Electricity utilities refurbish meters in their own depots. Each meter is closed with a dozen or more M2 pan-head screws. Driving them by hand strains wrists and leaves some loose. The utilities' joint purchasing body wants a desktop automatic screwdriving gantry that one operator can serve, and puts 200 machines a year out to tender.

The operator must be able to load one fixture while the machine works at another. Screws are poured in loose, and some will be dropped. A missing screw, or one left 1 mm proud, must be reported. The machines stand indoors on antistatic benches, where operators wear wrist straps. Depot electricians repair them, so parts that wear or burn out should be standard sizes that any supplier can deliver.

The maker builds small special machines. It has machining, sheet-metal, welding and assembly shops, and suppliers for mouldings, forgings, castings, extrusions, gears, springs, coating and electronics.

| Need | Target or limit |
|---|---|
| Reach | 560 mm across, 430 mm front to rear, 150 mm in height |
| Travel speed | 600 mm/s |
| Load at each fixture | 5 kg, fixture included |
| Screws | M2 × 3 to 6 mm, 0.35 N m, at most 4 s each |
| Repeatability | 0.1 mm |
| Bench space, all motion included | 900 wide × 800 deep × 900 mm high |
| Mass | 125 kg |
| Supply | 220 V, 600 W; air at 0.4 to 0.6 MPa |
| Hand leaning on the machine near a fixture | 120 N, touching nothing that moves |
| Safety | emergency stop to ISO 13850; openings to moving drives to ISO 13857 |
| Price | 9,000 euros, screw feeding included |

# The design

**Two fixtures, one bit**

Loading and driving have to overlap. I could fix both fixtures and move the whole gantry front to rear, but beam and head come to about 20 kg. At 6 m/s² that takes 120 N; a 5 kg fixture on its 0.6 kg saddle takes 34 N. So the gantry stands still, the head moves across and up, and each fixture rides a table of its own. That costs a fourth drive.

Blowing screws down a tube would save trips. But an M2 × 3 is only 4.6 mm long over a 4 mm head, and can turn over in the tube. I choose vacuum pick-up from a bought presenter, refilled by a bought drum hopper. The pick-up point lies on the bit's own line, 272 mm behind the front edge, so fetching needs no table movement.

The worst screw is at the far end and at the lowest level. The head's two trips of 280 mm take 1.1 s, lowering and raising 150 mm takes 0.7 s, and the pick 0.5 s. Fifteen turns at 1,000 rpm take 0.9 s. With 0.3 s for vacuum and seating, that makes 3.5 s.

**One drive, four times**

A ball screw of 10 mm lead would have to run at 3,600 rpm for 600 mm/s, where a stepper has little torque left, and servos strain the price. A 20-tooth pulley of 3 mm pitch moves a belt 60 mm a turn, so 600 rpm is enough. A 2 N m stepper pulls 2 × 2π / 0.06 = 209 N at standstill, and I count on 60 % of that at speed. The masses are estimates.

| Axis | Needed | Available at speed |
|---|---|---|
| X, 7.2 kg | 43 N, plus about 20 N for chain and wipers | 125 N |
| Each Y, 5.6 kg | 34 N, plus wipers | 125 N |
| Z, 1.6 kg | 25 N rising, 24 N when pressing | 75 N, from 1.2 N m |
| Bit | 0.35 N m | 0.4 N m rated, 0.7 peak |

Z has a 1 N m power-off brake. It holds 105 N at the belt against 16 N of weight.

Belts set to 125 N a side pull 250 N on the motor shaft, too much for an overhung stepper shaft. A 36 mm shaft could run through the pulley into an outer bearing, but would make every NEMA 23 motor a special. So the motor keeps its usual 21 mm shaft, and a ground 8 mm pin, bonded into the pulley's far end, runs in a 688 bearing. From the hub's inner edge it is 16 mm to the belt's middle and 28 to the bearing's. Even if the pulley touches the shaft only at that edge, the bearing takes 250 × 16 / 28 = 143 N. The other 107 N act 6 mm from the motor's face, not 22.

X has two size 15 rails, 67 mm apart. Even if the whole head hung at the bit, 154 mm out, its 11 N m would load them with a pair of only 160 N. Each table has one size 20 rail with two blocks. The springs' thrust of 24 N, 316 mm ahead of the saddle's centre, puts up to 158 N on each.

**A beam sized by what is inside it**

Half the width adds up directly: 280 mm of reach, 2 of overtravel, 58 of carriage, 5 of bumper and 10 of end plate make 355. The beam's depth follows from its motor, which lies behind the web and ends 2.5 mm before the rear cover. The core is a 6063 extrusion, open to the rear, with both rail seats and their shoulders milled in one set-up. A slot in its front or top would let in dropped screws, so the carriage leaves underneath through an 11 mm slot.

The table beds are extrusions too. They hang under a 10 mm steel deck in milled lanes. Dowels set them parallel to the side frames, and the frames' own dowels locate the beam.

Each side frame and its column are one grey-iron casting. Separate columns would add a joint to be squared on every machine. Sand casting asks for 1.1 to 1.5° of draft and 4 mm of stock on milled faces. Filling the pocket in each base side, 556 × 85 × 49 mm, would add 16.7 kg a frame and break the mass limit, so the wall is 8 mm. A column is a channel of 124 × 23 mm with about 29,000 mm⁴, 302 mm tall. Built in at both ends, the pair gives 2.8 kN/mm, so the head's 43 N sways the beam 0.02 mm, and only while it accelerates. The front, with screen and buttons, is cast in A356, since in iron it would only add mass.

At 200 a year, sheet covers are laser-cut and bent without tools, and small blocks are milled from 6061 bar. Nozzle parts are turned in stainless steel.

**Keeping the bit in a 2 mm screw**

Driver and nozzle float separately on one size 12 rail, 15 mm each. The nozzle's spring, 0.7 mm wire, gives 3 to 5 N. The driver's, 1 mm wire with 20 coils on a 9 mm mean diameter, has 0.68 N/mm and gives 8 to 18 N. The nozzle lands first, then the bit pushes the screw out. A seated screw leaves the driver 2 mm up, and a slotted sensor shuts 0.5 mm higher, which shows a proud screw. A vacuum switch shows a missing one. An acetal bush seals the bit and floats with its run-out.

**Hands, and dropped screws**

The saddle reaches out sideways between the table cover's lip and a 10 mm wall on the deck. The slit is 7.5 mm, which asks for 20 mm to the nearest guide block. A wall set back 3 mm under the lip would leave only 17, so it stands flush with the lip, and the saddle's tongues reach no further out than the block. A screw on the deck would have to climb the wall. Plain 1.5 mm sheet over 550 mm would sag 6 mm under 120 N. Two welded 12 × 6 mm ribs raise the section to 1,720 mm⁴ and cut this to 1.2 mm, with 1.5 mm free.

**Wires and service**

The head's cables and vacuum tube climb the hollow right column, run through the beam and cross a 22-link drag chain. The driver's cord arches over the head. The stop button's two contacts feed a safety relay with two contactors, which cut the 48 V to the motors and the supplies of driver and feeders; the Z brake then closes. The front has a wrist-strap socket.

Assembly starts with the frames loose on the floor plate. The deck, with both tables already hung, drops onto their dowels, and then everything is tightened. Rear panel, beam, Z unit, floats, hood, chain, beam cover and presenter follow. The electrics slide in last on a tray, before the front closes. For service the front comes off, its mains feed and earth wire are disconnected, and the tray draws out 450 mm with its own cables connected. The beam cover slides off to the right and needs 720 mm free beside the machine.

**What holds and what doesn't**

- Reach: 560, 430 and 150 mm, met at the bit. The presenter takes the middle 124 mm of the width, and low down the nozzle arm needs another 15 mm on its left, and the vacuum tube about 75 mm on its right. That leaves 203 mm at the left table but 143 at the right, so the tube must be led closer, or the purchasing body asked whether its fixtures fit. Of the 430 mm, 316 lie ahead of the saddle's centre, so a long fixture overhangs the front while it is loaded.
- Speed and 5 kg load: met. 600 rpm at 60 mm a turn gives 600 mm/s, and a table needs 34 of 125 N. The fixture's 49 N, centred 101 mm ahead, add 120 N to the 158 on a block rated at about 7 kN.
- Screws: torque met at 0.4 N m; 3.5 s to be tested.
- Missing and proud screws: to be tested.
- Repeatability: one encoder count is 60 / 4,000 = 0.015 mm, but belt stretch and the twist of an open beam are to be tested.
- Space: met by the machine itself, without the guard that its openings need. The body measures 710 × 698 × 740 mm, within 900 × 800 × 900. The chain's loop and the vacuum tube sweep about 780 mm of width, and the cord rises to about 800. Missed with a fixture that uses all 430 mm: it reaches 158 mm out in front and 4 mm behind, which makes 860 deep. Will the purchasing body allow more depth, or are shorter fixtures enough? At 370 mm, with 260 of them ahead of the saddle's centre, they fill the whole 800 and leave no depth for the guard.
- Mass: met without the guard, at 105 kg by budget. My tally of the pieces is nearer 111, of 125 allowed.
- Supply: to be tested. Loads of 533 W at 90 % efficiency draw 592 W. Below 89 % they pass 600 W, so the supplies' real efficiencies have to be worked out, and the motors' current limited if they fall short. The air regulator suits 0.4 to 0.6 MPa.
- Leaning hand: to be tested. On the middle of a cover I get 1.2 mm of sag in 1.5, but the welded cover's flatness has to fit into the rest, and a hand on one edge also twists it. That twist has to be worked out; if it all exceeds 1.5 mm, the ribs must be stiffer or the saddle's neck lower.
- Emergency stop: two channels by design. Their performance level, at least c, is still to be calculated, and the run-on of X and tables, which have no brakes, to be tested.
- Openings: missed. At the table covers the guide block lies 20 mm behind the outer faces of lip and wall, as a 7.5 mm slit asks. But the 11 mm slot under the beam would need 100 mm of distance, and part of the Z belt stays open behind the hood's window. Head and tables have no guard in front either. Before release the machine must get a guard all round that keeps hands from all of these, and lets them reach a table only while its own motor is cut off and the other works on. How this guard fits into the bench space and the 14 kg left has to be worked out, and the model doesn't have it. Until it does, loading one table while the machine works at the other isn't safe.
- Standard sizes: met for the bearings, and for the motors with their usual 21 mm shafts. The belts have a standard pitch and width, but their steel cords may have to be ordered, so the repeatability test includes belts with common glass cords. Missed for the nozzle, its bush, the springs and the interface board, which are made to drawing: they must become catalogue parts, unless the purchasing body takes drawings that any shop can follow.
- Price: not costed; that must be done before release, guard included. Belts with steppers, one drive design used four times, and sheet parts without tools serve it.

design.py (build123d, millimetres) builds the pieces and their assembly, and ends with product, the parts list, where each made piece names the folder of its shop programs. Its other words: bodies: what moves as one, the first standing still; joins: how the copies of a body hold; joints: a tree, each at 0 in the pose drawn; stops: copies that meet at the end of a range; loops: pins that close a linkage; couples: gears, screws, belts and cables; springs: their two ends; cables: drawn only; order: each copy with the way it comes from, and how far; show: about six seconds of the product at work; carries: the load of its use; yearly: how many are made in a year; spec: the ratings, loads, sizes and flows of such a product; drives: what moves each axis; tools: tool points with their payload. Part 1 of 4:

FILE: design.py
"""Desktop screwdriving gantry: one X-Z head, two Y slides, a screw presenter with its hopper."""

import math
from collections import namedtuple

from build123d import *


# Base
HALF_W, BASE_D = 355, 660
BASE_Z, STRIP_Z, DECK_Z = 8, 30, 130
SLOPE_Y, NOSE_Y = 60, 80
EDGE_R, CORNER_R = 8, 22
DECK_T, TIE_T, TRAY_T, FLOOR_T, PANEL_T, SHEET = 10, 6, 5, 3, 2, 1.5
FLOOR_Z, LEDGE_Z = BASE_Z + FLOOR_T, DECK_Z - DECK_T
FRAME_DEPTH, FRAME_WALL, FRAME_RIM, SKIRT = 57, 8, 12, 9
NOSE_WALL, NOSE_SIDE, STRIP_WALL = 5, 7, 10
DRAFT, POCKET_DRAFT, STOCK = 1.1, 1.5, 4  # draft and machining stock of the castings
SIDE_HOLES = [(235, 98), (235, 52), (457, 84)]  # spare M5 threads
DECK_SCREW_X, DECK_SCREW_Y = 307, (120, 380, 640)
FOOT_X, FOOT_Y, FLOOR_SCREW_Y = 315, (115, 625), (200, 370, 540)
REAR_SCREW_X, END_SCREW_Z = 325, (42, 90)
NOSE_DOWEL_X, NOSE_DOWEL_Z = 340, 90
DECK_DOWEL_X, DECK_DOWEL_Y, DOWEL_PROUD, DOWEL_SLOT = 315, (160, 580), 6, 7  # of each pair one stands in a hole and one in a slot
SEAT_STOCK, COVER_PLAY = 0.5, 0.4  # on the extrusions' milled faces; a side inside the covers that slide on
FLOOR_HALF, TRAY_HALF, TRAY_Y, TRAY_Z = 340, 294, (116, 592), FLOOR_Z + TRAY_T
TRAY_TAB, TRAY_SCREWS, TRAY_FORKS, FORK_D = (260, 45), [(-277, 55), (277, 55)], [(-60, 584), (60, 584)], 5
TIE_NOSE = [(x, 73) for x in (-290, 0, 290)]
TIE_DECK = [(x, 89) for x in (-290, -80, 80, 290)]
SPARE_HOLES = [*[(-290, 257 + 13 * k) for k in range(5)], (-272, 453)]  # spare M4 threads
DECK_EDGE_SCREWS = [(x, DECK_Z - DECK_T / 2) for x in (-70, 70)]

# Front: x, and the distance up the slope
SLOPE = Plane((0, 0, STRIP_Z), (1, 0, 0), (0, STRIP_Z - DECK_Z, SLOPE_Y))
SCREEN_AT, BEZEL, GLASS, SCREEN_HOLE, SCREEN_R = (0, 59), (168, 102), (112, 66), (152, 84), 6.5
SCREEN_LAMPS = [(73, y) for y in (-13, 0, 13)]
SCREEN_CLIPS = [(x, y) for x in (-69, 69) for y in (-25, 25)]
BUTTONS = [(-264, 85), (-202, 59), (-121, 59), (121, 59), (202, 59)]
STOP_AT, BUTTON_D, STOP_D = (264, 85), 19, 22
RECESS_X, RECESS_H, RECESS_DEPTH, PORT_Z = (62, 243), 16.6, 7, 19.8
SHELL_E, SHELL_A, SHELL_H, OPENING_H = (19.3, 20.5, 25), (27.5, 28.8, 33.3), 10.7, 11.4  # D-sub, IEC 60807-3: rear shell, opening, screws
SOCKETS = {"Serial socket": (-200, *SHELL_E), "Pendant socket": (-110, *SHELL_A), "Download socket": (102, *SHELL_E), "USB socket": (223, 15, 16, 23)}
ROCKER_X, EARTH_SOCKET_X = 190, -231

# Gantry
COLUMN_T, COLUMN_Y, COLUMN_WALL = 23, (400, 524), 6
COLUMN_CAP = 22  # solid under the beam
COLUMN_SCREW_X, COLUMN_SCREW_Z = 340, (150, 262, 422)
BEAM_Y, BEAM_Z, BEAM_R, END_T = (376, 530), (432, 540), 8, 10
CORE_X = HALF_W - END_T
WEB_Y, PLATE_T, FLANGE_T = 426, 8, 10
BEAM_SCREW_X, BEAM_SCREW_Y, BEAM_DOWEL_Y, DUCT_Y = 339, (442, 499), 453, (460, 491)
END_SCREWS = [(430, 450), (516, 450), (523, 531)]
COVER_SCREW_Z, COVER_TOP_SCREW = (445, 524), (290, 442)

# Axes: the place as drawn, the working range, and where that range begins
HEAD_X, X_RANGE = -166, 560
BIT_Y, Y_RANGE, Y_FIRST, Y_CENTRES = 272, 430, 158, (-160, 160)
NOZZLE_Z, Z_RANGE, Z_FIRST = 266, 150, 166
OVERTRAVEL, BUMPER_H, FLOAT = 2, 5, 15
X_LIMITS = [-X_RANGE / 2 - OVERTRAVEL - HEAD_X, X_RANGE / 2 + OVERTRAVEL - HEAD_X]
Y_LIMITS = [Y_FIRST - OVERTRAVEL - BIT_Y, Y_FIRST + Y_RANGE + OVERTRAVEL - BIT_Y]
Z_LIMITS = [Z_FIRST - OVERTRAVEL - NOZZLE_Z, Z_FIRST + Z_RANGE + OVERTRAVEL - NOZZLE_Z]

# Linear guides EGH20SA, EGH15CA and MGN12C; a grease nipple is given by its height, diameter and length
Guide = namedtuple("Guide", "size rail_h pitch m sink width height length under across along thread nipple")
G20 = Guide(20, 15.5, 60, 5, 8.5, 42, 28, 50, 6, 32, 0, 7, (22, 8, 12))
G15 = Guide(15, 12.5, 60, 4, 5.3, 34, 24, 57, 4.5, 26, 26, 6, (18.5, 5, 5.7))
G12 = Guide(12, 8, 25, 3, 4.5, 27, 13, 35, 3, 20, 15, 3.5, None)
X_RAIL, Y_RAIL, Z_RAIL, FLOAT_RAIL = 684, 536, 270, 135
BLOCK_STEP, Y_BLOCK_STEP, SHOULDER_H = 29.5, 26, 2.5
X_RAIL_Z, Y_RAIL_X, Z_RAIL_X = (453, 520), 19, 23
Y_RAIL_Y = Y_FIRST + Y_RANGE / 2

# The belt drive that all four slides share: x toward the motor, z off the rail's seat
# Each belt is set to its drive's rated force a side, 125 N on X and Y and 75 N on Z, which is more than half the peak.
TEETH, BELT_PITCH, BELT_W, BELT_T, TOOTH_H, BELT_Z = 20, 3, 15, 1.2, 1.2, 14  # HTD 3M
TURN, BELTS = TEETH * BELT_PITCH, {"X": 1335, "Y": 1050, "Z": 639}  # 60 mm a turn
PULLEY_R, FLANGE_R, WHEEL_Z = 9.17, 12, (5, 23)
MOTOR_W, MOTOR_HOLES, MOTOR_PILOT, MOTOR_FLANGE = 57, 47.14, 38.1, 5  # NEMA 23
MOTOR_L, Z_MOTOR_L, BRAKE_L, ENCODER_L, SHAFT_D, SHAFT_L = 76, 56, 32, 16, 8, 21
BEARING_BORE, BEARING_RING, BEARING_D, BEARING_W, BEARING_Z = 5, 7.6, 13, 4, (8, 16)  # 695
STEADY_RING, STEADY_D, STEADY_W, STEADY_Z = 10.6, 16, 5, WHEEL_Z[1] + 0.5  # 688
PIN_Z = (14, 28)  # the pulley's pin, from 1 beyond the motor's shaft into the steady's bearing
STEADY_X, STEADY_HALF, STEADY_FOOT, STEADY_SCREW, STEADY_TOP = (13, 25), 12.5, 9, (21, 9), STEADY_Z + STEADY_W + 1
BOSS_Z, COLLAR_D, COLLAR_FLATS, AXLE_TOP, CLIP_GROOVE, RELIEF = 5.5, 12, 10, 22, (4.8, 0.7), 1.2  # groove to DIN 471
BEARING_SEAT, STEADY_SEAT, JOURNAL = BEARING_D - 0.01, STEADY_D - 0.01, BEARING_BORE + 0.005  # press fits, M7 and k5
TONGUE_T, LOCK_X, JACK_Y, JACK_Z, LUG_X = 4.5, (24, 42), 8.5, 8, (-19, -13)
SLACKEN, TIGHTEN = 8, 2.5  # the tensioner's travel; lifting the belt's teeth over a flange takes 6.3
CLAMP_L, CLAMP_Y, CLAMP_TOP, CLAMP_SCREW, JAW_SCREW = 24, -14.4, 28, 8.5, (3.5, 24.5)
SENSOR_Y, SENSOR_W, SENSOR_HOLES = 0.7, 11, 9.5  # its side stays 1.8 from the tips of the belt's teeth
STOP_T, STOP_W, STOP_SCREW, STOP_H, JACK_H, BUMPER_Z = 8, 25, 8.5, 33, 12, 28
JACK_X = LUG_X[0] - TIGHTEN - STOP_T / 2  # from the idler to the block of its jack screw
Drive = namedtuple("Drive", "plane span sensor clamp")
BED_Z, BED_Y, BED_X, BED_SCREW_X, BED_SCREW_Y, BED_DOWEL_Y = 114, (97, 657), (47, 60), 52, (130, 290, 450, 590), (170, 550)
SLOT_X, SLOT_Y, LANE_W, BED_TOP = 44, (93, 648), 20, LEDGE_Z + 1  # the deck's slot, and the lanes milled under it for the bed
Z_PLATE_Y, Z_MOTOR_Z = 362, 683
X_MOTOR_X, Y_MOTOR_Y = 315, 622.5
X_DRIVE = Drive(Plane((X_MOTOR_X, WEB_Y, 489), (1, 0, 0), (0, -1, 0)), (BELTS["X"] - TURN) / 2, -43, HEAD_X - X_MOTOR_X)
Y_DRIVE = Drive(Plane((-21, Y_MOTOR_Y, BED_Z), (0, 1, 0), (0, 0, 1)), (BELTS["Y"] - TURN) / 2, -37.5, BIT_Y + 2 - Y_MOTOR_Y)
Z_DRIVE = Drive(Plane((-13, Z_PLATE_Y, Z_MOTOR_Z), (0, 0, 1), (0, -1, 0)), (BELTS["Z"] - TURN) / 2, -61, -119)

# Y covers and saddles: x from the middle of the slide
Y_COVER_X, Y_COVER_Y, Y_COVER_Z, Y_COVER_LIP = 60, 84, 155, 7.5
COVER_BLOCK_Y, COVER_BLOCK_T, COVER_BLOCK_SCREW, Y_COVER_SCREW = (92, 654), 12, 50, 35
WALL_X, WALL_H, WALL_L = Y_COVER_X, 10, COVER_BLOCK_Y[1] - COVER_BLOCK_Y[0] - COVER_BLOCK_T - 1
WALL_SCREW, WALL_SCREW_STEP, RIB_X, RIB = 48.5, 262, 50.5, (12, 6)
SADDLE_X, SADDLE_L, SADDLE_Z, EAR_T, EAR_Z, EAR_NOTCH, EAR_HOLE = 70, 76, 138, 8, 160, (32, 3), 32
SADDLE_TOP, NECK_TOP, NECK_X, EAR_DOWEL, Y_BUMPER_Z = 149, 146, (43, 62), 21, 146
SADDLE_REACH = Y_FIRST - OVERTRAVEL - BUMPER_H - COVER_BLOCK_Y[0] - COVER_BLOCK_T / 2  # to the tongues that meet the bumpers

# Head: x from the bit
HEAD_HALF, HEAD_Y, HEAD_Z, HEAD_R = 44, (293, 372, 482), (357, 548, 740), 58
HEAD_IN = HEAD_HALF - SHEET
WINDOW_X, WINDOW_Z = 29, 535
VENT_Y, VENT_D, VENT_RINGS = 414, 4, ((0, 1), (15, 6), (29, 10), (44, 15))
HEAD_SCREW_Z = [384 + 79 * k for k in range(5)]
HEAD_LOW_HOLES = [(HEAD_Y[0] + 10, HEAD_Z[0] + z) for z in (9, 28)]
CARRIAGE_Y, BRIDGE_Z, BRIDGE_SCREWS, BRIDGE_DOWELS = (390, 402), 420, (-32, 0, 32), (-22, 22)
X_BUMPER = (396, 504)
Z_BLOCKS_Z, Z_RAIL_Z, Z_STOP_X, Z_STOP_Z = 534, 509, 29, (361, 657)
SLIDE_Z = [z - s * (STOP_T / 2 + BUMPER_H) - limit for z, s, limit in zip(Z_STOP_Z, (-1, 1), Z_LIMITS)]  # the edges that meet the bumpers
BACK_Y, PILLARS, BACK_HOLE, LEAD_HOLE = 480, [(30, 725), (33, 558), (-33, 558)], (-14, 618), (30, 685)
SLIDE_Y = Z_PLATE_Y - G15.height - PLATE_T
FLOAT_Y = SLIDE_Y - G12.height
FLOAT_RAIL_Z, DRIVER_BLOCK_Z, NOZZLE_BLOCK_Z = 425.5, 456, 377
FLOAT_HALF, FLOAT_TOP, GRIP_Z, GRIP_D = 14, 486, (410, 440), 30
GRIP_SCREWS, PINCH_X, PINCH_Z, PINCH_EAR = [(-9, 424), (9, 424)], 24.5, (417, 433), 8
ARM_T, ARM_Z, ARM_TOP = 10, 316, 392
SPRING_L, SPRING_D, POST_T, POST_SCREW, POST_SEAT = 80, 10, 10, 7.5, 18
DRIVER_WIRE, DRIVER_FREE, NOZZLE_WIRE, NOZZLE_FREE, COILS = 1, 92, 0.7, 100, 20
DRIVER_ROD, NOZZLE_ROD = (0, 303.5, GRIP_Z[1]), (28.5, FLOAT_Y - ARM_T / 2, ARM_TOP)
SEATED, PROUD = 2, 0.5  # the driver's rise on a seated screw, and how much more shuts the float sensor
FLOAT_SENSOR, FLAG_SCREWS = (-24, FLOAT_TOP + SEATED + PROUD), [(-9.5, 472), (-9.5, 481)]
HOLDER_L, HOLDER_D, PORT_DROP = 28, 10, 15
DRIVER_TOP, BOOT_TOP = 626, 681

# Drag chain: the right stop takes 672 of its length, and the first links never leave the beam
LINKS, LYING, LINK_PITCH, LINK_W, LINK_H, CHAIN_R = 22, 6, 32, 34, 18, 61
CHAIN_X, CHAIN_Y, CHAIN_Z, CHAIN_LEAD = -165, 507, 550, 36  # the fixed pin, and the moving pin from the bit
CHAIN_SCREWS, CABLE_EXIT_X, GROMMET_D = (15, 25), -217, 29
SHELF_Z, SHELF_Y, SHELF_LIP, SHELF_SCREWS = CHAIN_Z + 2 * CHAIN_R - 10, 532, 10, [(-30, 646), (5, 646), (30, 646)]

# Presenter and hopper
FEEDER_X, FEEDER_Y, FEEDER_Z = 62, (266, 330, 447), (142, 226, 287)
HOPPER_Y, HOPPER_Z, HOPPER_LID_Y = (459, 588), (158, 359), 414
HOPPER_LEGS = [(x, y) for x in (-55, 55) for y in (466, 553)]
BRACKET_H, BRACKET_FOOT, BRACKET_HOLE, BRACKET_SLOT_Z = 27, 27, 17, 19
SIDE_BRACKET_L, SIDE_BRACKET_Y, FRONT_BRACKET_L, BRACKET_END = 152, 360, 92, 14
FEEDER_CABLE = (0, 620)

# Electrics on the tray: x, y, length, width, height
UNITS = {
    "Motor supply": (-170, 500, 215, 115, 30),
    "Logic supply": (-213, 370, 129, 97, 30),
    "Feeder supply": (-228, 260, 99, 82, 30),
    "Driver supply": (-202, 160, 150, 65, 40),
    "Controller": (0, 190, 170, 110, 30),
    "Contactor": (-70, 335, 58, 45, 57),
    "Safety relay": (70, 297, 100, 92, 22.5),
    "Terminal strip": (60, 365, 88, 30, 18),
}
SECOND_UNITS = {"Contactor": (-70, 275), "Terminal strip": (190, 365)}  # the stop's second channel, and the strip for 48 V
DRIVE_SIZE, DRIVES = (118, 76, 34), {"Y1": (40, 527), "Y2": (190, 527), "X": (40, 435), "Z": (190, 435)}
TERMINAL_H = 18
BOARD_AT, BOARD, BOARD_HOLES, BOARD_T, SPACER_L = (185, 160), (120, 80), (110, 70), 1.6, 8
BOARD_PLUGS = {"supply": (-40, 33), "stop": (-24, 33), "drive": (-8, 33), "brake": (8, 33), "valve": (24, 33), "fan": (40, 33), "controller": (0, -33)}
# Rear panel: x, z
INLET_AT, BREAKER_AT, FAN_AT, REGULATOR_AT, FAN_HOLES = (-265, 64), (-105, 64), (10, 64), (255, 70), 71.5
# Air parts, upright inside it: x, z, length, width, height, and the hole for override, filter cap or keys
AIR_UNITS = {"Valve": (285, 58, 66, 22, 28, 8), "Ejector": (182, 56, 56, 20, 24, 17), "Vacuum switch": (216, 40, 30, 30, 26, 25)}
# Earth points, masked when coating
TRAY_EARTH, FRAME_EARTH, PANEL_EARTH, DECK_EARTH, NOSE_EARTH, EARTH_BOSS = (-250, 430), (600, 17), (-250, 28), (-240, 635.5), (-35, 21), 18
BAR_AT, BAR, BAR_PITCH, BAR_SCREW = (-228, 625), (10, 60, 10), 7, 26

# Screws: pitch, clearance hole, counterbore, and the heads of ISO 4762, 7380 and 10642
PITCH = {3: 0.5, 4: 0.7, 5: 0.8, 6: 1, 8: 1.25, 10: 1.5}
CLEAR = {3: 3.4, 4: 4.5, 5: 5.5, 6: 6.6, 10: 11}
COUNTERBORE = {3: 6.2, 4: 7.6, 5: 9.5}
CAP_D, BUTTON_HEAD, SUNK_HEAD = {3: 5.5, 4: 7, 5: 8.5, 6: 10}, 1.9, 2.24
KEY, CLINCH_HOLE = {3: 2.5, 4: 3, 5: 4, 6: 5}, 4.2  # the hole takes an M3 clinch nut

UP, DOWN, RIGHT, LEFT, REAR, FRONT = (Vector(v) for v in [(0, 0, 1), (0, 0, -1), (1, 0, 0), (-1, 0, 0), (0, 1, 0), (0, -1, 0)])
CUT, BOTH, STANDING = Mode.SUBTRACT, (-1, 1), (Align.CENTER, Align.CENTER, Align.MIN)


# ---------------------------------------------------------------- features


def facing(at, way):
    return Plane(origin=at, z_dir=way).location


def level(z):
    return Plane.XY.offset(z)


def across(x):
    return Plane.YZ.offset(x)


def upright(y):
    return Plane.XZ.offset(-y)


def outline(plane, corners):
    """A polygon; a third number rounds that corner."""
    with BuildSketch(plane) as sketch:
        with BuildLine():
            Polyline(*[c[:2] for c in corners], close=True)
        make_face()
        for corner in corners:
            if len(corner) == 3 and corner[2]:
                fillet(sketch.vertices().sort_by_distance((*corner[:2], 0))[0], corner[2])
    return sketch.sketch


def oblong(x0, x1, y0, y1, r=0):
    return [(x0, y0, r), (x1, y0, r), (x1, y1, r), (x0, y1, r)]


def centred(at, size, r=0):
    return oblong(at[0] - size[0] / 2, at[0] + size[0] / 2, at[1] - size[1] / 2, at[1] + size[1] / 2, r)


def symmetric(half):
    return [*half, *[(-c[0], *c[1:]) for c in reversed(half)]]


def square(width, depth):
    return sorted({(i * width / 2, k * depth / 2) for i in BOTH for k in BOTH})


def prism(plane, corners, amount, mode=Mode.ADD, taper=0):
    extrude(outline(plane, corners), abs(amount), dir=plane.z_dir * math.copysign(1, amount), taper=taper, mode=mode)


def block(x0, x1, y0, y1, z0, z1, mode=Mode.ADD):
    with Locations(((x0 + x1) / 2, (y0 + y1) / 2, (z0 + z1) / 2)):
        Box(abs(x1 - x0), abs(y1 - y0), abs(z1 - z0), mode=mode)


def turned(profile, mode=Mode.ADD):
    revolve(outline(Plane.XZ, profile), Axis.Z, mode=mode)


def hexagon(flats, z, height, mode=Mode.ADD):
    with BuildSketch(level(z)) as sketch:
        RegularPolygon(flats / 2, 6, major_radius=False)
    extrude(sketch.sketch, height, mode=mode)


def spanner_flats(size, z0, z1):
    for s in BOTH:
        block(-size, size, s * size / 2, s * size, z0, z1, CUT)


def slots(plane, centres, length, width, depth, angle=0):
    with BuildSketch(plane) as sketch:
        with Locations(*centres):
            SlotOverall(length, width, rotation=angle)
    extrude(sketch.sketch, depth, mode=CUT)


def rods(points, way, d, length, mode=Mode.ADD):
    with Locations(*[facing(p, way) for p in points]):
        Cylinder(d / 2, length, align=STANDING, mode=mode)


def holes(points, way, d, depth):
    rods(points, way, d, depth, CUT)


def tapped(points, way, m, depth):
    """Blind threads, with the core hole three pitches deeper."""
    holes(points, way, m, depth)
    holes(points, way, m - PITCH[m], depth + 3 * PITCH[m])


def counterbored(points, way, m, depth, sink):
    holes(points, way, CLEAR[m], depth)
    holes(points, way, COUNTERBORE[m], sink)


def countersunk(points, way, m, depth):
    holes(points, way, CLEAR[m], depth)
    with Locations(*[facing(p, way) for p in points]):
        Cone(SUNK_HEAD * m / 2, m / 2, (SUNK_HEAD - 1) * m / 2, align=STANDING, mode=CUT)


def on(plane, points, z=0):
    return [plane.from_local_coords((x, y, z)) for x, y in points]


def rail_holes(guide, length):
    count = int((length - guide.size) // guide.pitch) + 1
    return [(k - (count - 1) / 2) * guide.pitch for k in range(count)]


def block_holes(guide, steps=(0,)):
    """Along and across the rail."""
    return [(s + a, b) for s in steps for a, b in square(guide.along, guide.across)]


def lock_holes(drive):
    return [(x - drive.span, 0) for x in LOCK_X]


def sensor_holes(drive):
    return [(drive.sensor + s * SENSOR_HOLES, SENSOR_Y) for s in BOTH]


def clamp_holes(drive):
    return [(drive.clamp + s * CLAMP_SCREW, CLAMP_Y) for s in BOTH]


def jack_holes(drive):
    return [(JACK_X - drive.span, JACK_Y + s * STOP_SCREW) for s in BOTH]


STEADY_SCREWS = [(STEADY_SCREW[0], s * STEADY_SCREW[1]) for s in BOTH]


def drive_seat(drive, jack=True):
    """What a belt drive needs in its plate: the NEMA 23 face, and threads for steady, tensioner, sensor and jack block."""
    plane, way = drive.plane, -drive.plane.z_dir
    holes(on(plane, [(0, 0)]), way, MOTOR_PILOT + 0.1, PLATE_T)
    holes(on(plane, square(MOTOR_HOLES, MOTOR_HOLES) + STEADY_SCREWS + lock_holes(drive) + jack_holes(drive) * jack), way, 4, PLATE_T)
    holes(on(plane, sensor_holes(drive)), way, 3, PLATE_T)
    holes(on(plane, [(drive.sensor, SENSOR_Y)]), way, CLEAR[6], PLATE_T)


def angle_section(a, b, t):
    """A bent angle with legs a and b from its outer corner; inside radius t."""
    return [(0, 0, 2 * t), (a, 0), (a, t), (t, t, t), (t, b), (0, b)]


def channel_section(x0, x1, top, bottom, r0=2 * SHEET, r1=2 * SHEET):
    """A bent channel, open toward bottom; r0 and r1 are its outside radii."""
    t = math.copysign(SHEET, top - bottom)
    return [(x0, bottom), (x0, top, r0), (x1, top, r1), (x1, bottom),
            (x1 - SHEET, bottom), (x1 - SHEET, top - t, r1 - SHEET), (x0 + SHEET, top - t, r0 - SHEET), (x0 + SHEET, bottom)]


# ---------------------------------------------------------------- base


def side_casting():
    """The left side and its column as cast: x to the rear, y up, z inward from the outer face."""
    front, rear, top = NOSE_Y - STOCK, BASE_D + STOCK, BEAM_Z[0] + STOCK
    side, column = oblong(front, rear, BASE_Z, DECK_Z), oblong(*COLUMN_Y, LEDGE_Z - 20, top)
    y0, y1, z0, z1 = NOSE_Y + FRAME_RIM, BASE_D - FRAME_RIM, FLOOR_Z + FRAME_RIM, LEDGE_Z - FRAME_RIM
    duct0, duct1, roof = COLUMN_Y[0] + COLUMN_WALL + 2, COLUMN_Y[1] - COLUMN_WALL - 2, BEAM_Z[0] - COLUMN_CAP
    hollow = [(y0, z0, 8), (y1, z0, 8), (y1, z1, 8), (duct1, z1, 5), (duct1, roof, 8), (DUCT_Y[1], roof, 5), (DUCT_Y[1], top + 12, 5),
              (DUCT_Y[0], top + 12, 5), (DUCT_Y[0], roof, 5), (duct0, roof, 8), (duct0, z1, 5), (y0, z1, 8)]
    with BuildPart() as p:
        prism(level(FRAME_WALL), side, -FRAME_WALL, taper=DRAFT)
        fillet(p.edges().group_by(Axis.Z)[0].sort_by(Axis.Y)[-1], EDGE_R)
        prism(level(FRAME_WALL), column, -FRAME_WALL, taper=DRAFT)
        for shape in (side, column):
            prism(level(FRAME_WALL), shape, COLUMN_T + STOCK - FRAME_WALL, taper=DRAFT)
        prism(level(COLUMN_T), oblong(front + 0.5, rear - 0.5, BASE_Z + 0.5, LEDGE_Z + STOCK), FRAME_DEPTH - COLUMN_T, taper=DRAFT)
        with BuildPart(mode=CUT) as pocket:  # the base's room and the cable duct
            prism(level(FRAME_WALL), hollow, FRAME_DEPTH, taper=-POCKET_DRAFT)
            fillet(pocket.edges().group_by(Axis.Z)[0], 3)
    return p.part


COVER_SEATS = [COLUMN_Y[0] + COLUMN_WALL + 5, COLUMN_Y[1] - COLUMN_WALL - 5]


def make_left_frame():
    with BuildPart() as p:
        add(side_casting())
        with Locations((NOSE_Y, 0, 0)):
            Box(BASE_D - NOSE_Y, BEAM_Z[0], FRAME_DEPTH, align=Align.MIN, mode=Mode.INTERSECT)
        block(0, BASE_D, LEDGE_Z, BEAM_Z[0], COLUMN_T, FRAME_DEPTH, CUT)  # the deck's ledge
        block(0, BASE_D, 0, FLOOR_Z, SKIRT, FRAME_DEPTH, CUT)  # the floor's rebate
        slots(level(SKIRT), [(y, DECK_Z + 153) for y in COVER_SEATS], 320, 10, COLUMN_T, 90)
        holes([(y, z, 0) for y, z in SIDE_HOLES], UP, 5, FRAME_WALL)
        holes([(y, LEDGE_Z, HALF_W - DECK_SCREW_X) for y in DECK_SCREW_Y], FRONT, 6, FRAME_RIM + 2)
        holes([(y, LEDGE_Z, HALF_W - DECK_DOWEL_X) for y in DECK_DOWEL_Y], FRONT, 5, FRAME_RIM + 2)
        holes([(y, FLOOR_Z, HALF_W - FOOT_X) for y in FLOOR_SCREW_Y], REAR, 5, FRAME_RIM + 2)
        holes([(y, FLOOR_Z, HALF_W - FOOT_X) for y in FOOT_Y], REAR, 10, FRAME_RIM + 2)
        holes([(NOSE_Y, NOSE_DOWEL_Z, HALF_W - NOSE_DOWEL_X)], RIGHT, 5, FRAME_RIM)
        tapped([(*FRAME_EARTH, FRAME_DEPTH)], DOWN, 4, 8)
        holes([(BASE_D, z, HALF_W - REAR_SCREW_X) for z in END_SCREW_Z], LEFT, 4, FRAME_RIM + 2)
        for y, way in zip(COLUMN_Y, (RIGHT, LEFT)):
            holes([(y, z, HALF_W - COLUMN_SCREW_X) for z in COLUMN_SCREW_Z], way, CLEAR[3], COLUMN_WALL)
        tapped([(y, BEAM_Z[0], HALF_W - BEAM_SCREW_X) for y in BEAM_SCREW_Y], FRONT, 6, 13)
        holes([(BEAM_DOWEL_Y, BEAM_Z[0], HALF_W - BEAM_SCREW_X)], FRONT, 5, 11)
    return p.part


def make_right_frame():
    left = make_left_frame()
    with BuildPart() as p:
        mirror(left, Plane.YZ)
    return p.part


NOSE_REAR = NOSE_Y + STOCK
NOSE_LEAN = NOSE_REAR * math.tan(math.radians(DRAFT))


def nose_skin():
    """The sloped front, solid; it is drawn from the sand along y."""
    with BuildPart() as p:
        prism(level(0), symmetric([(HALF_W - NOSE_LEAN, 0, CORNER_R), (HALF_W, NOSE_REAR)]), DECK_Z + 1)
        prism(across(-HALF_W), [(0, BASE_Z + NOSE_LEAN), (NOSE_REAR, BASE_Z), (NOSE_REAR, DECK_Z), (0, DECK_Z - NOSE_LEAN)], 2 * HALF_W, Mode.INTERSECT)
        split(bisect_by=SLOPE, keep=Keep.BOTTOM)
        fillet([e for e in p.edges() if e.center().Z > DECK_Z - 1 and abs(e.center().X) > HALF_W - 1], EDGE_R)
    return p.part


def nose_casting():
    """As cast: open to the rear and below."""
    skin, inside = nose_skin(), HALF_W - NOSE_SIDE
    with BuildPart() as p:
        add(skin)
        with BuildPart(mode=CUT) as room:
            prism(level(0), symmetric([(inside - NOSE_LEAN, STRIP_WALL, CORNER_R - NOSE_SIDE), (inside, NOSE_REAR)]), DECK_Z)
            prism(across(-HALF_W), [(0, 0), (NOSE_REAR, 0), (NOSE_REAR, LEDGE_Z - 2), (0, LEDGE_Z - 2 - NOSE_LEAN)], 2 * HALF_W, Mode.INTERSECT)
            split(bisect_by=SLOPE.offset(-NOSE_WALL), keep=Keep.BOTTOM)
            fillet([e for e in room.edges() if e.center().Z > STRIP_Z and e.center().Y < NOSE_REAR - 1], 3)
            for s in BOTH:  # pads for the dowels
                prism(upright(0), centred((s * inside, NOSE_DOWEL_Z), (32, 16), 6), -NOSE_REAR, CUT, DRAFT)
            prism(upright(STRIP_WALL), centred(NOSE_EARTH, (14, 14), 6), STRIP_WALL - EARTH_BOSS, CUT, DRAFT)
    return p.part


TIE_X, TIE_Y, ROCKER_WALL, ROCKER_SEAT = 296, (66, 94), 2, (36, 16)


def recess(side):
    return centred((side * sum(RECESS_X) / 2, PORT_Z), (RECESS_X[1] - RECESS_X[0], RECESS_H), 2.5)


def port_openings():
    """For the D-sub and USB sockets, and the rocker switch."""
    return [*[centred((x, PORT_Z), (opening, OPENING_H), 2.2) for x, _, opening, _ in SOCKETS.values()], centred((ROCKER_X, PORT_Z), (19.4, 13), 2.2)]


def socket_screws(*names):
    return [(x + s * span / 2, PORT_Z) for x, *_, span in (SOCKETS[name] for name in names) for s in BOTH]


def make_nose():
    with BuildPart() as p:
        add(nose_casting())
        block(-HALF_W, HALF_W, NOSE_Y, NOSE_Y + STOCK, 0, DECK_Z, CUT)
        slots(upright(NOSE_Y), [(0, LEDGE_Z - 6)], 2 * TIE_X + 14, 12, NOSE_Y - TIE_Y[0] + 1)  # the front tie's seat
        prism(SLOPE, centred(SCREEN_AT, SCREEN_HOLE, SCREEN_R), -NOSE_WALL, CUT)
        holes(on(SLOPE, BUTTONS), -SLOPE.z_dir, BUTTON_D + 0.3, NOSE_WALL)
        holes(on(SLOPE, [STOP_AT]), -SLOPE.z_dir, STOP_D + 0.3, NOSE_WALL)  # IEC 60947-5-1, 22.3
        for s in BOTH:
            prism(upright(RECESS_DEPTH), recess(s), RECESS_DEPTH, CUT)
        for opening in port_openings():
            prism(upright(STRIP_WALL), opening, STRIP_WALL, CUT)
        holes(on(upright(0), socket_screws(*SOCKETS)), REAR, 3, STRIP_WALL)
        holes([(EARTH_SOCKET_X, 0, PORT_Z)], REAR, CLEAR[6], STRIP_WALL)
        tapped(on(upright(EARTH_BOSS), [NOSE_EARTH]), FRONT, 4, 10)
        countersunk([(x, y, DECK_Z) for x, y in TIE_NOSE], DOWN, 4, DECK_T)
        slots(upright(STRIP_WALL + 1), [(ROCKER_X, PORT_Z)], *ROCKER_SEAT, STRIP_WALL + 1 - RECESS_DEPTH - ROCKER_WALL)
        holes([(s * NOSE_DOWEL_X, NOSE_Y, NOSE_DOWEL_Z) for s in BOTH], FRONT, 5.3, 10)
    return p.part


def bracket_feet(length):
    return [(s * (length / 2 - BRACKET_END), BRACKET_HOLE) for s in BOTH]


SIDE_BRACKETS = [Plane((s * FEEDER_X, SIDE_BRACKET_Y, DECK_Z), (0, -s, 0), UP) for s in BOTH]
FRONT_BRACKET = Plane((0, FEEDER_Y[0], DECK_Z), LEFT, UP)
BRACKET_SCREWS = [*[q for plane in SIDE_BRACKETS for q in on(plane, bracket_feet(SIDE_BRACKET_L))], *on(FRONT_BRACKET, bracket_feet(FRONT_BRACKET_L))]
DECK_SCREWS = [(s * DECK_SCREW_X, y) for s in BOTH for y in DECK_SCREW_Y]
BED_SCREWS = [(s * BED_SCREW_X, y) for s in BOTH for y in BED_SCREW_Y]
WALL_SCREWS = [(s * WALL_SCREW, Y_RAIL_Y + k * WALL_SCREW_STEP) for s in BOTH for k in (-1, 0, 1)]
LANES = [c + s * sum(BED_X) / 2 for c in Y_CENTRES for s in BOTH]
# For both frames and both beds: the front dowel's hole, and the rear one's slot
DECK_DOWELS, DECK_SLOTS = ([*[(s * DECK_DOWEL_X, frame, 0) for s in BOTH], *[(c + BED_SCREW_X, bed, BED_TOP - LEDGE_Z) for c in Y_CENTRES]]
                           for frame, bed in zip(DECK_DOWEL_Y, BED_DOWEL_Y))


def make_deck():
    """Its dowel holes and the beds' lanes are milled in one set-up, and set both Y slides parallel to the frames and square to the beam."""
    top, half = level(DECK_T), HALF_W - COLUMN_T - 0.6
    with BuildPart() as p:
        prism(level(0), oblong(-half, half, NOSE_Y, BASE_D), DECK_T)
        for x in Y_CENTRES:
            prism(level(0), oblong(x - SLOT_X, x + SLOT_X, *SLOT_Y, 5), DECK_T, CUT)
        for x in LANES:
            block(x - LANE_W / 2, x + LANE_W / 2, NOSE_Y, BASE_D, 0, BED_TOP - LEDGE_Z, CUT)
        holes(DECK_DOWELS, UP, 5, DOWEL_PROUD + 1)
        for x, y, z in DECK_SLOTS:
            slots(level(z), [(x, y)], DOWEL_SLOT, 5, DOWEL_PROUD + 1, 90)
        countersunk(on(top, DECK_SCREWS), DOWN, 6, DECK_T)
        countersunk(on(top, [(c + x, y) for c in Y_CENTRES for x, y in BED_SCREWS]), DOWN, 5, DECK_T)
        countersunk(on(top, TIE_DECK), DOWN, 4, DECK_T)
        blocks = [(c + s * COVER_BLOCK_SCREW, y) for c in Y_CENTRES for s in BOTH for y in COVER_BLOCK_Y]
        holes(on(top, blocks + SPARE_HOLES + [(q.X, q.Y) for q in BRACKET_SCREWS]), DOWN, 4, DECK_T)
        holes(on(top, [(c + x, y) for c in Y_CENTRES for x, y in WALL_SCREWS]), DOWN, 3, DECK_T)
        holes(on(top, HOPPER_LEGS), DOWN, CLEAR[4], DECK_T)
        holes(on(top, [FEEDER_CABLE]), DOWN, 18, DECK_T)
        tapped([(x, BASE_D, z - LEDGE_Z) for x, z in DECK_EDGE_SCREWS], FRONT, 4, 10)
        tapped([(*DECK_EARTH, 0)], UP, 4, 5.6)
    return p.part


def unit_screws(x, y, length, *_):
    return [(x + s * (length / 2 + 5), y) for s in BOTH]


TRAY_UNITS = [*UNITS.items(), *[(name, (*at, *UNITS[name][2:])) for name, at in SECOND_UNITS.items()], *[("Stepper drive", (*at, *DRIVE_SIZE)) for at in DRIVES.values()]]
UNIT_SCREWS = [q for _, unit in TRAY_UNITS for q in unit_screws(*unit)]
BOARD_SCREWS = [(BOARD_AT[0] + x, BOARD_AT[1] + y) for x, y in square(*BOARD_HOLES)]
FLOOR_SCREWS = [(s * FOOT_X, y) for s in BOTH for y in FLOOR_SCREW_Y]
FEET = [(s * FOOT_X, y) for s in BOTH for y in FOOT_Y]
BAR_SCREWS = [(BAR_AT[0], BAR_AT[1] + s * BAR_SCREW) for s in BOTH]


def make_floor():
    """The fan draws its air in through the slots."""
    top = level(FLOOR_T)
    with BuildPart() as p:
        prism(level(0), symmetric([(FLOOR_HALF, STRIP_WALL + 1.5, CORNER_R), (FLOOR_HALF, BASE_D - 0.5, 2)]), FLOOR_T)
        slots(level(0), [(x, 90) for x in range(-140, 141, 20)], 50, 7, FLOOR_T, 90)
        holes(on(top, FLOOR_SCREWS), DOWN, CLEAR[5], FLOOR_T)
        holes(on(top, FEET), DOWN, CLEAR[10], FLOOR_T)
        holes(on(top, TRAY_SCREWS), DOWN, 3, FLOOR_T)
        holes(on(top, TRAY_FORKS + BAR_SCREWS), DOWN, 4, FLOOR_T)
    return p.part


def make_tray():
    """Carries the electrics. Its forks slide under two shoulder screws, and the screws of its tabs lie open once the nose is off."""
    top, (tab_x, tab_y), (front, rear) = level(TRAY_T), TRAY_TAB, TRAY_Y
    with BuildPart() as p:
        prism(level(0), symmetric([(tab_x, front, 8), (tab_x, tab_y, 8), (TRAY_HALF, tab_y, 8), (TRAY_HALF, rear, 8)]), TRAY_T)
        for x, y in TRAY_FORKS:
            slots(level(0), [(x, rear)], 2 * (rear - y) + FORK_D + 2, FORK_D + 1, TRAY_T, 90)
            prism(level(0), [(x - FORK_D - 1, rear), (x, rear - FORK_D - 1), (x + FORK_D + 1, rear)], TRAY_T, CUT)  # lead-in
        holes(on(top, TRAY_SCREWS), DOWN, CLEAR[3], TRAY_T)
        holes(on(top, [*UNIT_SCREWS, TRAY_EARTH]), DOWN, 4, TRAY_T)
        holes(on(top, BOARD_SCREWS), DOWN, 3, TRAY_T)
    return p.part


def make_front_tie():
    with BuildPart() as p:
        prism(level(0), oblong(-TIE_X, TIE_X, *TIE_Y, 2), TIE_T)
        holes(on(level(0), TIE_NOSE + TIE_DECK), UP, 4, TIE_T)
    return p.part


REAR_SCREWS = [*[(s * REAR_SCREW_X, z) for s in BOTH for z in END_SCREW_Z], *DECK_EDGE_SCREWS]
FAN_SCREWS = [(FAN_AT[0] + x, FAN_AT[1] + z) for x, z in square(FAN_HOLES, FAN_HOLES)]
AIR_SCREWS = [(x, z) for x, middle, length, *_ in AIR_UNITS.values() for z, _ in unit_screws(middle, x, length)]
INLET_HOLES, BREAKER_HOLES, REGULATOR_HOLES = square(40, 0), square(0, 64), square(28, 0)


def shifted(at, points):
    return [(at[0] + x, at[1] + y) for x, y in points]


def make_rear_panel():
    face = level(0)
    with BuildPart() as p:
        prism(face, symmetric([(HALF_W, BASE_Z, 1), (HALF_W, DECK_Z, EDGE_R)]), PANEL_T)
        prism(face, centred(INLET_AT, (28.5, 32.5), 2), PANEL_T, CUT)  # IEC 60320 C14 with fuse drawer
        prism(face, centred(BREAKER_AT, (36.6, 45.6), 1), PANEL_T, CUT)
        for x in range(-32, 33, 8):  # the fan's grille
            slots(face, [(FAN_AT[0] + x, FAN_AT[1])], round(2 * math.sqrt(38**2 - x**2)), 5, PANEL_T, 90)
        holes(on(face, REAR_SCREWS + FAN_SCREWS + AIR_SCREWS + shifted(REGULATOR_AT, REGULATOR_HOLES)), UP, CLEAR[4], PANEL_T)
        holes(on(face, shifted(BREAKER_AT, BREAKER_HOLES)), UP, CLEAR[3], PANEL_T)
        holes(on(face, shifted(INLET_AT, INLET_HOLES)), UP, CLINCH_HOLE, PANEL_T)
        holes(on(face, [PANEL_EARTH]), UP, 4, PANEL_T)  # for the pressed earth stud, masked when coating
        holes(on(face, [REGULATOR_AT]), UP, 15, PANEL_T)
        for x, z, *_, hole in AIR_UNITS.values():
            holes([(x, z, 0)], UP, hole, PANEL_T)
    return p.part


def make_column_cover():
    """x along the column's width from its middle, y outward from the column's inner face."""
    half, height = (COLUMN_Y[1] - COLUMN_Y[0]) / 2 - COLUMN_WALL, BEAM_Z[0] - DECK_Z - 0.5
    with BuildPart() as p:
        prism(level(0), channel_section(-half, half, -SHEET, 13), height)
        slots(upright(0), [(s * 34, 192) for s in BOTH], 144, 6, SHEET, 90)
        prism(upright(0), centred((-26, 0), (26, 20), 5), SHEET, CUT)  # cable notch
        holes([(-half, COLUMN_SCREW_X - HALF_W + COLUMN_T, z - DECK_Z) for z in COLUMN_SCREW_Z], RIGHT, CLINCH_HOLE, 2 * half)
    return p.part


# ---------------------------------------------------------------- the belt drive


def make_tensioner():
    with BuildPart() as p:
        prism(level(0), oblong(LUG_X[0], LOCK_X[1] + 9, -13, 13, 2), TONGUE_T)
        prism(level(0), [(LUG_X[0], -13, 2), (LUG_X[1], -13), (LUG_X[1], 13), (LUG_X[0], 13, 2)], 12)
        rods([(0, 0, 0)], UP, COLLAR_D, BOSS_Z)
        holes([(0, 0, 0)], UP, 4, BOSS_Z)
        slots(level(0), [(x + (TIGHTEN - SLACKEN) / 2, 0) for x in LOCK_X], SLACKEN + TIGHTEN + CLEAR[4], CLEAR[4], TONGUE_T)
        holes([(LUG_X[0], JACK_Y, JACK_Z)], RIGHT, 4, LUG_X[1] - LUG_X[0])
    return p.part


def make_pulley_steady():
    """Carries a bearing on the pulley's pin, which takes more than half of the belt's pull; the pin lines it up before it is screwed down."""
    near, far = STEADY_X
    with BuildPart() as p:
        prism(level(0), oblong(near, far, -STEADY_HALF, STEADY_HALF, 1), STEADY_TOP)
        prism(level(STEADY_Z), oblong(0, near + 1, -STEADY_HALF, STEADY_HALF), STEADY_TOP - STEADY_Z)
        rods([(0, 0, STEADY_Z)], UP, 2 * STEADY_HALF, STEADY_TOP - STEADY_Z)
        slots(level(STEADY_FOOT), [(x + 4, y) for x, y in STEADY_SCREWS], 16.4, 8.4, STEADY_TOP)  # room for the screws' heads
        holes(on(level(0), STEADY_SCREWS), UP, CLEAR[4], STEADY_FOOT)
        holes([(0, 0, STEADY_Z)], UP, STEADY_SEAT, STEADY_W)
        holes([(0, 0, STEADY_Z)], UP, STEADY_D - 2, STEADY_TOP)
    return p.part


def make_idler_axle():
    """Against a stalled motor the belt pulls 460 N: the collar takes the moment off the thread, and the journal bears 225 MPa."""
    seat, clip, r, ring = BEARING_Z[0], BEARING_Z[1] + BEARING_W, JOURNAL / 2, BEARING_RING / 2 - 0.1
    with BuildPart() as p:
        turned([(0, 0.2), (1.5, 0.2), (2, 0.7), (2, BOSS_Z - RELIEF), (1.5, BOSS_Z - RELIEF), (1.5, BOSS_Z), (COLLAR_D / 2, BOSS_Z), (COLLAR_D / 2, seat - 0.5),
                (ring, seat - 0.5), (ring, seat), (r, seat), (r, AXLE_TOP - 0.4), (r - 0.4, AXLE_TOP), (0, AXLE_TOP)])
        turned(oblong(CLIP_GROOVE[0] / 2, ring, clip, clip + CLIP_GROOVE[1]), CUT)
        spanner_flats(COLLAR_FLATS, BOSS_Z, seat)
    return p.part


JAW_SCREWS = [(s * JAW_SCREW[0], JAW_SCREW[1]) for s in BOTH]
FLAG_Y = SENSOR_Y - SHEET / 2


def make_belt_clamp():
    back = CLAMP_Y - 4
    with BuildPart() as p:
        prism(across(-CLAMP_L / 2), [(back, 6), (-PULLEY_R - BELT_T, 6), (-PULLEY_R - BELT_T, 21.8), (-PULLEY_R, 21.8), (-PULLEY_R, CLAMP_TOP), (back, CLAMP_TOP)], CLAMP_L)
        holes([(x, back, z) for x, z in JAW_SCREWS], REAR, 3, 10)
        tapped([(s * CLAMP_SCREW, CLAMP_Y, CLAMP_TOP) for s in BOTH], DOWN, 3, 10)
    return p.part


def make_belt_jaw():
    """Its grooves take the belt's teeth."""
    top = CLAMP_TOP - 0.5
    with BuildPart() as p:
        prism(across(-CLAMP_L / 2), [(-PULLEY_R, 6), (-5.6, 6), (-5.6, 20), (FLAG_Y, 20), (FLAG_Y, top), (-PULLEY_R, top)], CLAMP_L)
        slots(upright(-PULLEY_R), [(k * BELT_PITCH, 12) for k in range(-3, 4)], 19.6, 2, -TOOTH_H, 90)
        holes([(x, FLAG_Y, z) for x, z in JAW_SCREWS], FRONT, CLEAR[3], 11)
    return p.part


def make_home_flag():
    with BuildPart() as p:
        prism(upright(FLAG_Y), oblong(-CLAMP_L / 2, CLAMP_L / 2, 9.5, CLAMP_TOP - 0.2, 1), -SHEET)
        holes([(x, FLAG_Y, z) for x, z in JAW_SCREWS], REAR, CLEAR[3], SHEET)
    return p.part


def screwed_block(height, d, z):
    with BuildPart() as p:
        prism(level(0), centred((0, 0), (STOP_T, STOP_W), 1), height)
        holes([(0, s * STOP_SCREW, 0) for s in BOTH], UP, CLEAR[4], height)
        holes([(-STOP_T / 2, 0, z)], RIGHT, d, STOP_T)
    return p.part


def make_stop_block():
    """Holds a bumper at the level of the Z slide, over the guide block and its nipple."""
    return screwed_block(STOP_H, 4, BUMPER_Z)


def make_jack_block():
    return screwed_block(JACK_H, CLEAR[4], JACK_Z)


# ---------------------------------------------------------------- Y slides

Y_SHOULDER_X = Y_RAIL_X + G20.size / 2


def bed_section():
    """An extruded channel with a rib under the rail and a shoulder beside it; seat, shoulder and flanges are milled in one set-up."""
    (inner, out), low, high = BED_X, BED_Z - PLATE_T, BED_Z + SHOULDER_H
    return [(-out, BED_TOP), (-out, low, 2), (Y_RAIL_X - 9, low, 1), (Y_RAIL_X - 9, low - 6, 2), (Y_RAIL_X + 9, low - 6, 2), (Y_RAIL_X + 9, low, 1),
            (out, low, 2), (out, BED_TOP), (inner, BED_TOP), (inner, high, 0.5), (Y_SHOULDER_X, high), (Y_SHOULDER_X, BED_Z), (-inner, BED_Z, 0.5), (-inner, BED_TOP)]


BED_DOWELS = [(BED_SCREW_X, y, BED_TOP) for y in BED_DOWEL_Y]


def make_y_bed():
    through = BED_TOP - BED_Z + PLATE_T
    with BuildPart() as p:
        prism(upright(BED_Y[1]), bed_section(), BED_Y[1] - BED_Y[0])
        drive_seat(Y_DRIVE)
        holes([(Y_RAIL_X, Y_RAIL_Y + y, BED_Z) for y in rail_holes(G20, Y_RAIL)], DOWN, G20.m, through)
        holes(on(level(BED_TOP), BED_SCREWS) + BED_DOWELS, DOWN, 5, through)
    return p.part


SADDLE_SCREWS = [(Y_RAIL_X + x, y) for y, x in block_holes(G20, (-Y_BLOCK_STEP, Y_BLOCK_STEP))]
EAR_DOWELS = [(s * (SADDLE_X - EAR_T / 2), s * EAR_DOWEL, EAR_Z) for s in BOTH]


def make_saddle():
    """Reaches out between the walls and the cover's lips; the fixture is dowelled and screwed to its ears."""
    seat, ear, (middle, skirt), end = BED_Z + G20.height, SADDLE_X - EAR_T, NECK_X, SADDLE_L / 2
    half = [(skirt, seat), (skirt, SADDLE_Z), (SADDLE_X, SADDLE_Z), (SADDLE_X, EAR_Z), (ear, EAR_Z), (ear, NECK_TOP), (middle, NECK_TOP), (middle, SADDLE_TOP)]
    tongue = Y_RAIL_X + G20.width / 2  # no nearer to the slit than the guide blocks
    plan = [(tongue, -SADDLE_REACH, 2), (tongue, -end, 6.5), (SADDLE_X, -end), (SADDLE_X, end), (tongue, end, 6.5), (tongue, SADDLE_REACH, 2)]
    belt = Y_DRIVE.plane.origin.X
    with BuildPart() as p:
        prism(upright(SADDLE_REACH), symmetric(half), 2 * SADDLE_REACH)
        prism(level(SADDLE_Z), symmetric(plan), EAR_Z - SADDLE_Z, Mode.INTERSECT)
        prism(level(EAR_Z), centred((0, 0), (2 * SADDLE_X, EAR_NOTCH[0])), -EAR_NOTCH[1], CUT)
        prism(level(seat), oblong(belt - 14, belt + 14, 16, SADDLE_REACH + 10, 8.5), BED_Z + STEADY_TOP + 1 - seat, CUT)  # passes over the steady
        holes(on(level(seat), SADDLE_SCREWS), UP, CLEAR[5], 8)
        holes([q - (0, BIT_Y, 0) for q in on(Y_DRIVE.plane, clamp_holes(Y_DRIVE), CLAMP_TOP)], UP, CLEAR[3], 8)
        holes(EAR_DOWELS, DOWN, 4, 8)
        tapped(on(level(EAR_Z), square(2 * SADDLE_X - EAR_T, 2 * EAR_HOLE)), DOWN, 4, 7)
        tapped([(s * (SADDLE_X - EAR_T / 2), -end, SADDLE_Z + 4) for s in BOTH], REAR, 4, 7)
    return p.part


COVER_BLOCK_H, COVER_BLOCK_SINK = Y_COVER_Z - SHEET - DECK_Z, 11.5

def make_cover_block():
    """The notch under each bumper's thread lets in the guide block's grease nipple."""
    face, nipple = COVER_BLOCK_T / 2, BED_Z + G20.nipple[0] + G20.nipple[1] / 2 - DECK_Z
    with BuildPart() as p:
        prism(level(0), centred((0, 0), (2 * (Y_COVER_X - 2 * SHEET), COVER_BLOCK_T), 1), COVER_BLOCK_H)
        for s in BOTH:
            prism(level(0), centred((s * Y_RAIL_X, face), (14, 18), 3.5), nipple + 1.5, CUT)
        counterbored([(s * COVER_BLOCK_SCREW, 0, COVER_BLOCK_H) for s in BOTH], DOWN, 4, COVER_BLOCK_H, COVER_BLOCK_SINK)
        tapped([(s * Y_COVER_SCREW, 0, COVER_BLOCK_H) for s in BOTH], DOWN, 3, 8)
        tapped([(s * Y_RAIL_X, face, Y_BUMPER_Z - DECK_Z) for s in BOTH], FRONT, 4, 6)
    return p.part


def make_y_wall():
    """Leaves a slit of 7.5 under the cover's lip, 20 from the nearest guide block (ISO 13857)."""
    with BuildPart() as p:
        prism(Plane((WALL_X, -WALL_L / 2, 0), LEFT, REAR), angle_section(WALL_X - SLOT_X, WALL_H, SHEET), WALL_L)
        holes([(WALL_SCREW, k * WALL_SCREW_STEP, 0) for k in (-1, 0, 1)], UP, CLEAR[3], SHEET)
    return p.part


Y_COVER_SCREWS = [(s * Y_COVER_SCREW, y) for s in BOTH for y in COVER_BLOCK_Y]


def make_y_cover():
    with BuildPart() as p:
        prism(upright(BASE_D), channel_section(-Y_COVER_X, Y_COVER_X, 0, -Y_COVER_LIP), BASE_D - Y_COVER_Y)
        holes(on(level(0), Y_COVER_SCREWS), DOWN, CLEAR[3], SHEET)
    return p.part


def make_cover_rib():
    """With two of these, 200 N on the cover's middle give 80 MPa, and 150 N leave it clear of the saddle"""
    with BuildPart() as p:
        Box(RIB[0], WALL_L, RIB[1])
    return p.part


# ---------------------------------------------------------------- beam

CORE_TOP, CORE_REAR = BEAM_Z[1] - SHEET, BEAM_Y[1] - SHEET - COVER_PLAY
X_SHOULDER_Z = [z + s * G15.size / 2 for z, s in zip(X_RAIL_Z, (-1, 1))]
BEAM_DOWELS = [(s * BEAM_SCREW_X, BEAM_DOWEL_Y) for s in BOTH]
BEAM_TOP_SCREWS = [(s * COVER_TOP_SCREW[0], COVER_TOP_SCREW[1]) for s in BOTH]
CHAIN_FOOT = [(CHAIN_X - x, CHAIN_Y) for x in CHAIN_SCREWS]
CABLE_PLATE_Y, CABLE_PLATE_SCREW = CHAIN_Y - 20, (-315, CHAIN_Y)
GUARD_SCREWS = [(x, WEB_Y + 15) for x in (-300, -100, 100, 300)]
KEY_NOTCHES, KEY_NOTCH = [(s * CORE_X, y) for s in BOTH for y in BEAM_SCREW_Y], ((24, 11.6), 5.5)  # the way to the columns' screws


def core_section():
    """An extruded C, open to the rear, with motor and cables inside. The web is milled between two shoulders, against which the rails are pushed."""
    back, low, high, land = WEB_Y + PLATE_T, BEAM_Z[0] + FLANGE_T, CORE_TOP - PLATE_T, WEB_Y - SHOULDER_H
    (rib_y, rib_z), (lip_y, lip_z) = END_SCREWS[1:]
    return [(land, BEAM_Z[0]), (rib_y + 6, BEAM_Z[0]), (rib_y + 6, rib_z + 6, 2), (rib_y - 6, rib_z + 6, 2), (rib_y - 6, low, 2), (back, low, 2),
            (back, high, 2), (lip_y - 5.5, high, 2), (lip_y - 5.5, lip_z - 6, 2), (CORE_REAR, lip_z - 6, 2), (CORE_REAR, CORE_TOP, 2), (land, CORE_TOP, 0.5),
            (land, X_SHOULDER_Z[1]), (WEB_Y, X_SHOULDER_Z[1]), (WEB_Y, X_SHOULDER_Z[0]), (land, X_SHOULDER_Z[0])]


def duct_notch():
    """The cables' way from the right column."""
    return oblong(CORE_X - 20, CORE_X + 10, *DUCT_Y, 6.5)


def make_beam_core():
    low = BEAM_Z[0] + FLANGE_T
    with BuildPart() as p:
        prism(across(-CORE_X), core_section(), 2 * CORE_X)
        drive_seat(X_DRIVE, jack=False)
        holes([(x, WEB_Y, z) for z in X_RAIL_Z for x in rail_holes(G15, X_RAIL)], REAR, G15.m, PLATE_T)
        holes([(s * BEAM_SCREW_X, y, low) for s in BOTH for y in BEAM_SCREW_Y], DOWN, CLEAR[6], FLANGE_T)
        holes([(*BEAM_DOWELS[0], low)], DOWN, 5, FLANGE_T)
        slots(level(BEAM_Z[0]), BEAM_DOWELS[1:], DOWEL_SLOT, 5, FLANGE_T)
        for at in KEY_NOTCHES:
            prism(level(CORE_TOP), centred(at, *KEY_NOTCH), -PLATE_T, CUT)
        prism(level(BEAM_Z[0]), duct_notch(), FLANGE_T, CUT)
        holes([(CABLE_EXIT_X, CHAIN_Y, CORE_TOP)], DOWN, GROMMET_D + 5, 15)
        holes(on(level(CORE_TOP), [*BEAM_TOP_SCREWS, *CHAIN_FOOT, CABLE_PLATE_SCREW]), DOWN, 3, PLATE_T)
        holes(on(level(BEAM_Z[0]), GUARD_SCREWS), UP, 3, FLANGE_T)
        for s in BOTH:
            tapped([(s * CORE_X, y, z) for y, z in END_SCREWS], LEFT * s, 4, 8)
    return p.part


END_SINK = 4.2


def beam_end(side):
    """The plate lies from x = 0, its inner face, outward."""
    front, outer = BEAM_Y[0] + SHEET + COVER_PLAY, side * END_T
    with BuildPart() as p:
        prism(across(0), [(front, BEAM_Z[0]), (CORE_REAR, BEAM_Z[0]), (CORE_REAR, CORE_TOP, 2), (front, CORE_TOP, BEAM_R - 1)], outer)
        counterbored([(outer, y, z) for y, z in END_SCREWS], LEFT * side, 4, END_T, END_SINK)
        tapped([(0, *X_BUMPER)], RIGHT * side, 4, 5.5)
        holes([(0, WEB_Y - G15.nipple[0], z) for z in X_RAIL_Z], RIGHT * side, 9, 4.5)  # for the grease nipples
        for y, way in ((front, REAR), (CORE_REAR, FRONT)):
            tapped([(outer / 2, y, z) for z in cover_screw_heights(y)], way, 3, 8)
        if side < 0:
            jack = X_DRIVE.plane.from_local_coords((0, JACK_Y, JACK_Z))
            holes([(outer, jack.Y, jack.Z)], RIGHT, CLEAR[4], END_T)
            holes([(outer, jack.Y, jack.Z)], RIGHT, 11, 6)
    return p.part


def cover_screw_heights(y):
    return COVER_SCREW_Z if y < WEB_Y else (465, 510)  # the rear ones


def make_left_beam_end():
    return beam_end(-1)


def make_right_beam_end():
    return beam_end(1)


def make_beam_cover():
    """Slides off to the right under the head; chain and cables stay on the plate in its notch."""
    with BuildPart() as p:
        prism(across(-HALF_W), channel_section(*BEAM_Y, BEAM_Z[1], BEAM_Z[0], BEAM_R), 2 * HALF_W)
        for y, way in zip(BEAM_Y, (REAR, FRONT)):
            holes(beam_face_screws(y), way, CLEAR[3], SHEET)
        holes(on(level(BEAM_Z[1]), BEAM_TOP_SCREWS), DOWN, CLEAR[3], SHEET)
        block(-HALF_W, CHAIN_X + 0.5, CABLE_PLATE_Y - 0.5, BEAM_Y[1], BEAM_Z[1] - 4, BEAM_Z[1], CUT)
    return p.part


def make_cable_plate():
    face = level(CORE_TOP)
    with BuildPart() as p:
        prism(face, oblong(-HALF_W, CHAIN_X, CABLE_PLATE_Y, BEAM_Y[1], 1), SHEET)
        holes(on(face, [*CHAIN_FOOT, CABLE_PLATE_SCREW]), UP, CLEAR[3], SHEET)
        holes(on(face, [(CABLE_EXIT_X, CHAIN_Y)]), UP, GROMMET_D, SHEET)
    return p.part


TONGUE_Y = (CARRIAGE_Y[0], CARRIAGE_Y[0] + PLATE_T)
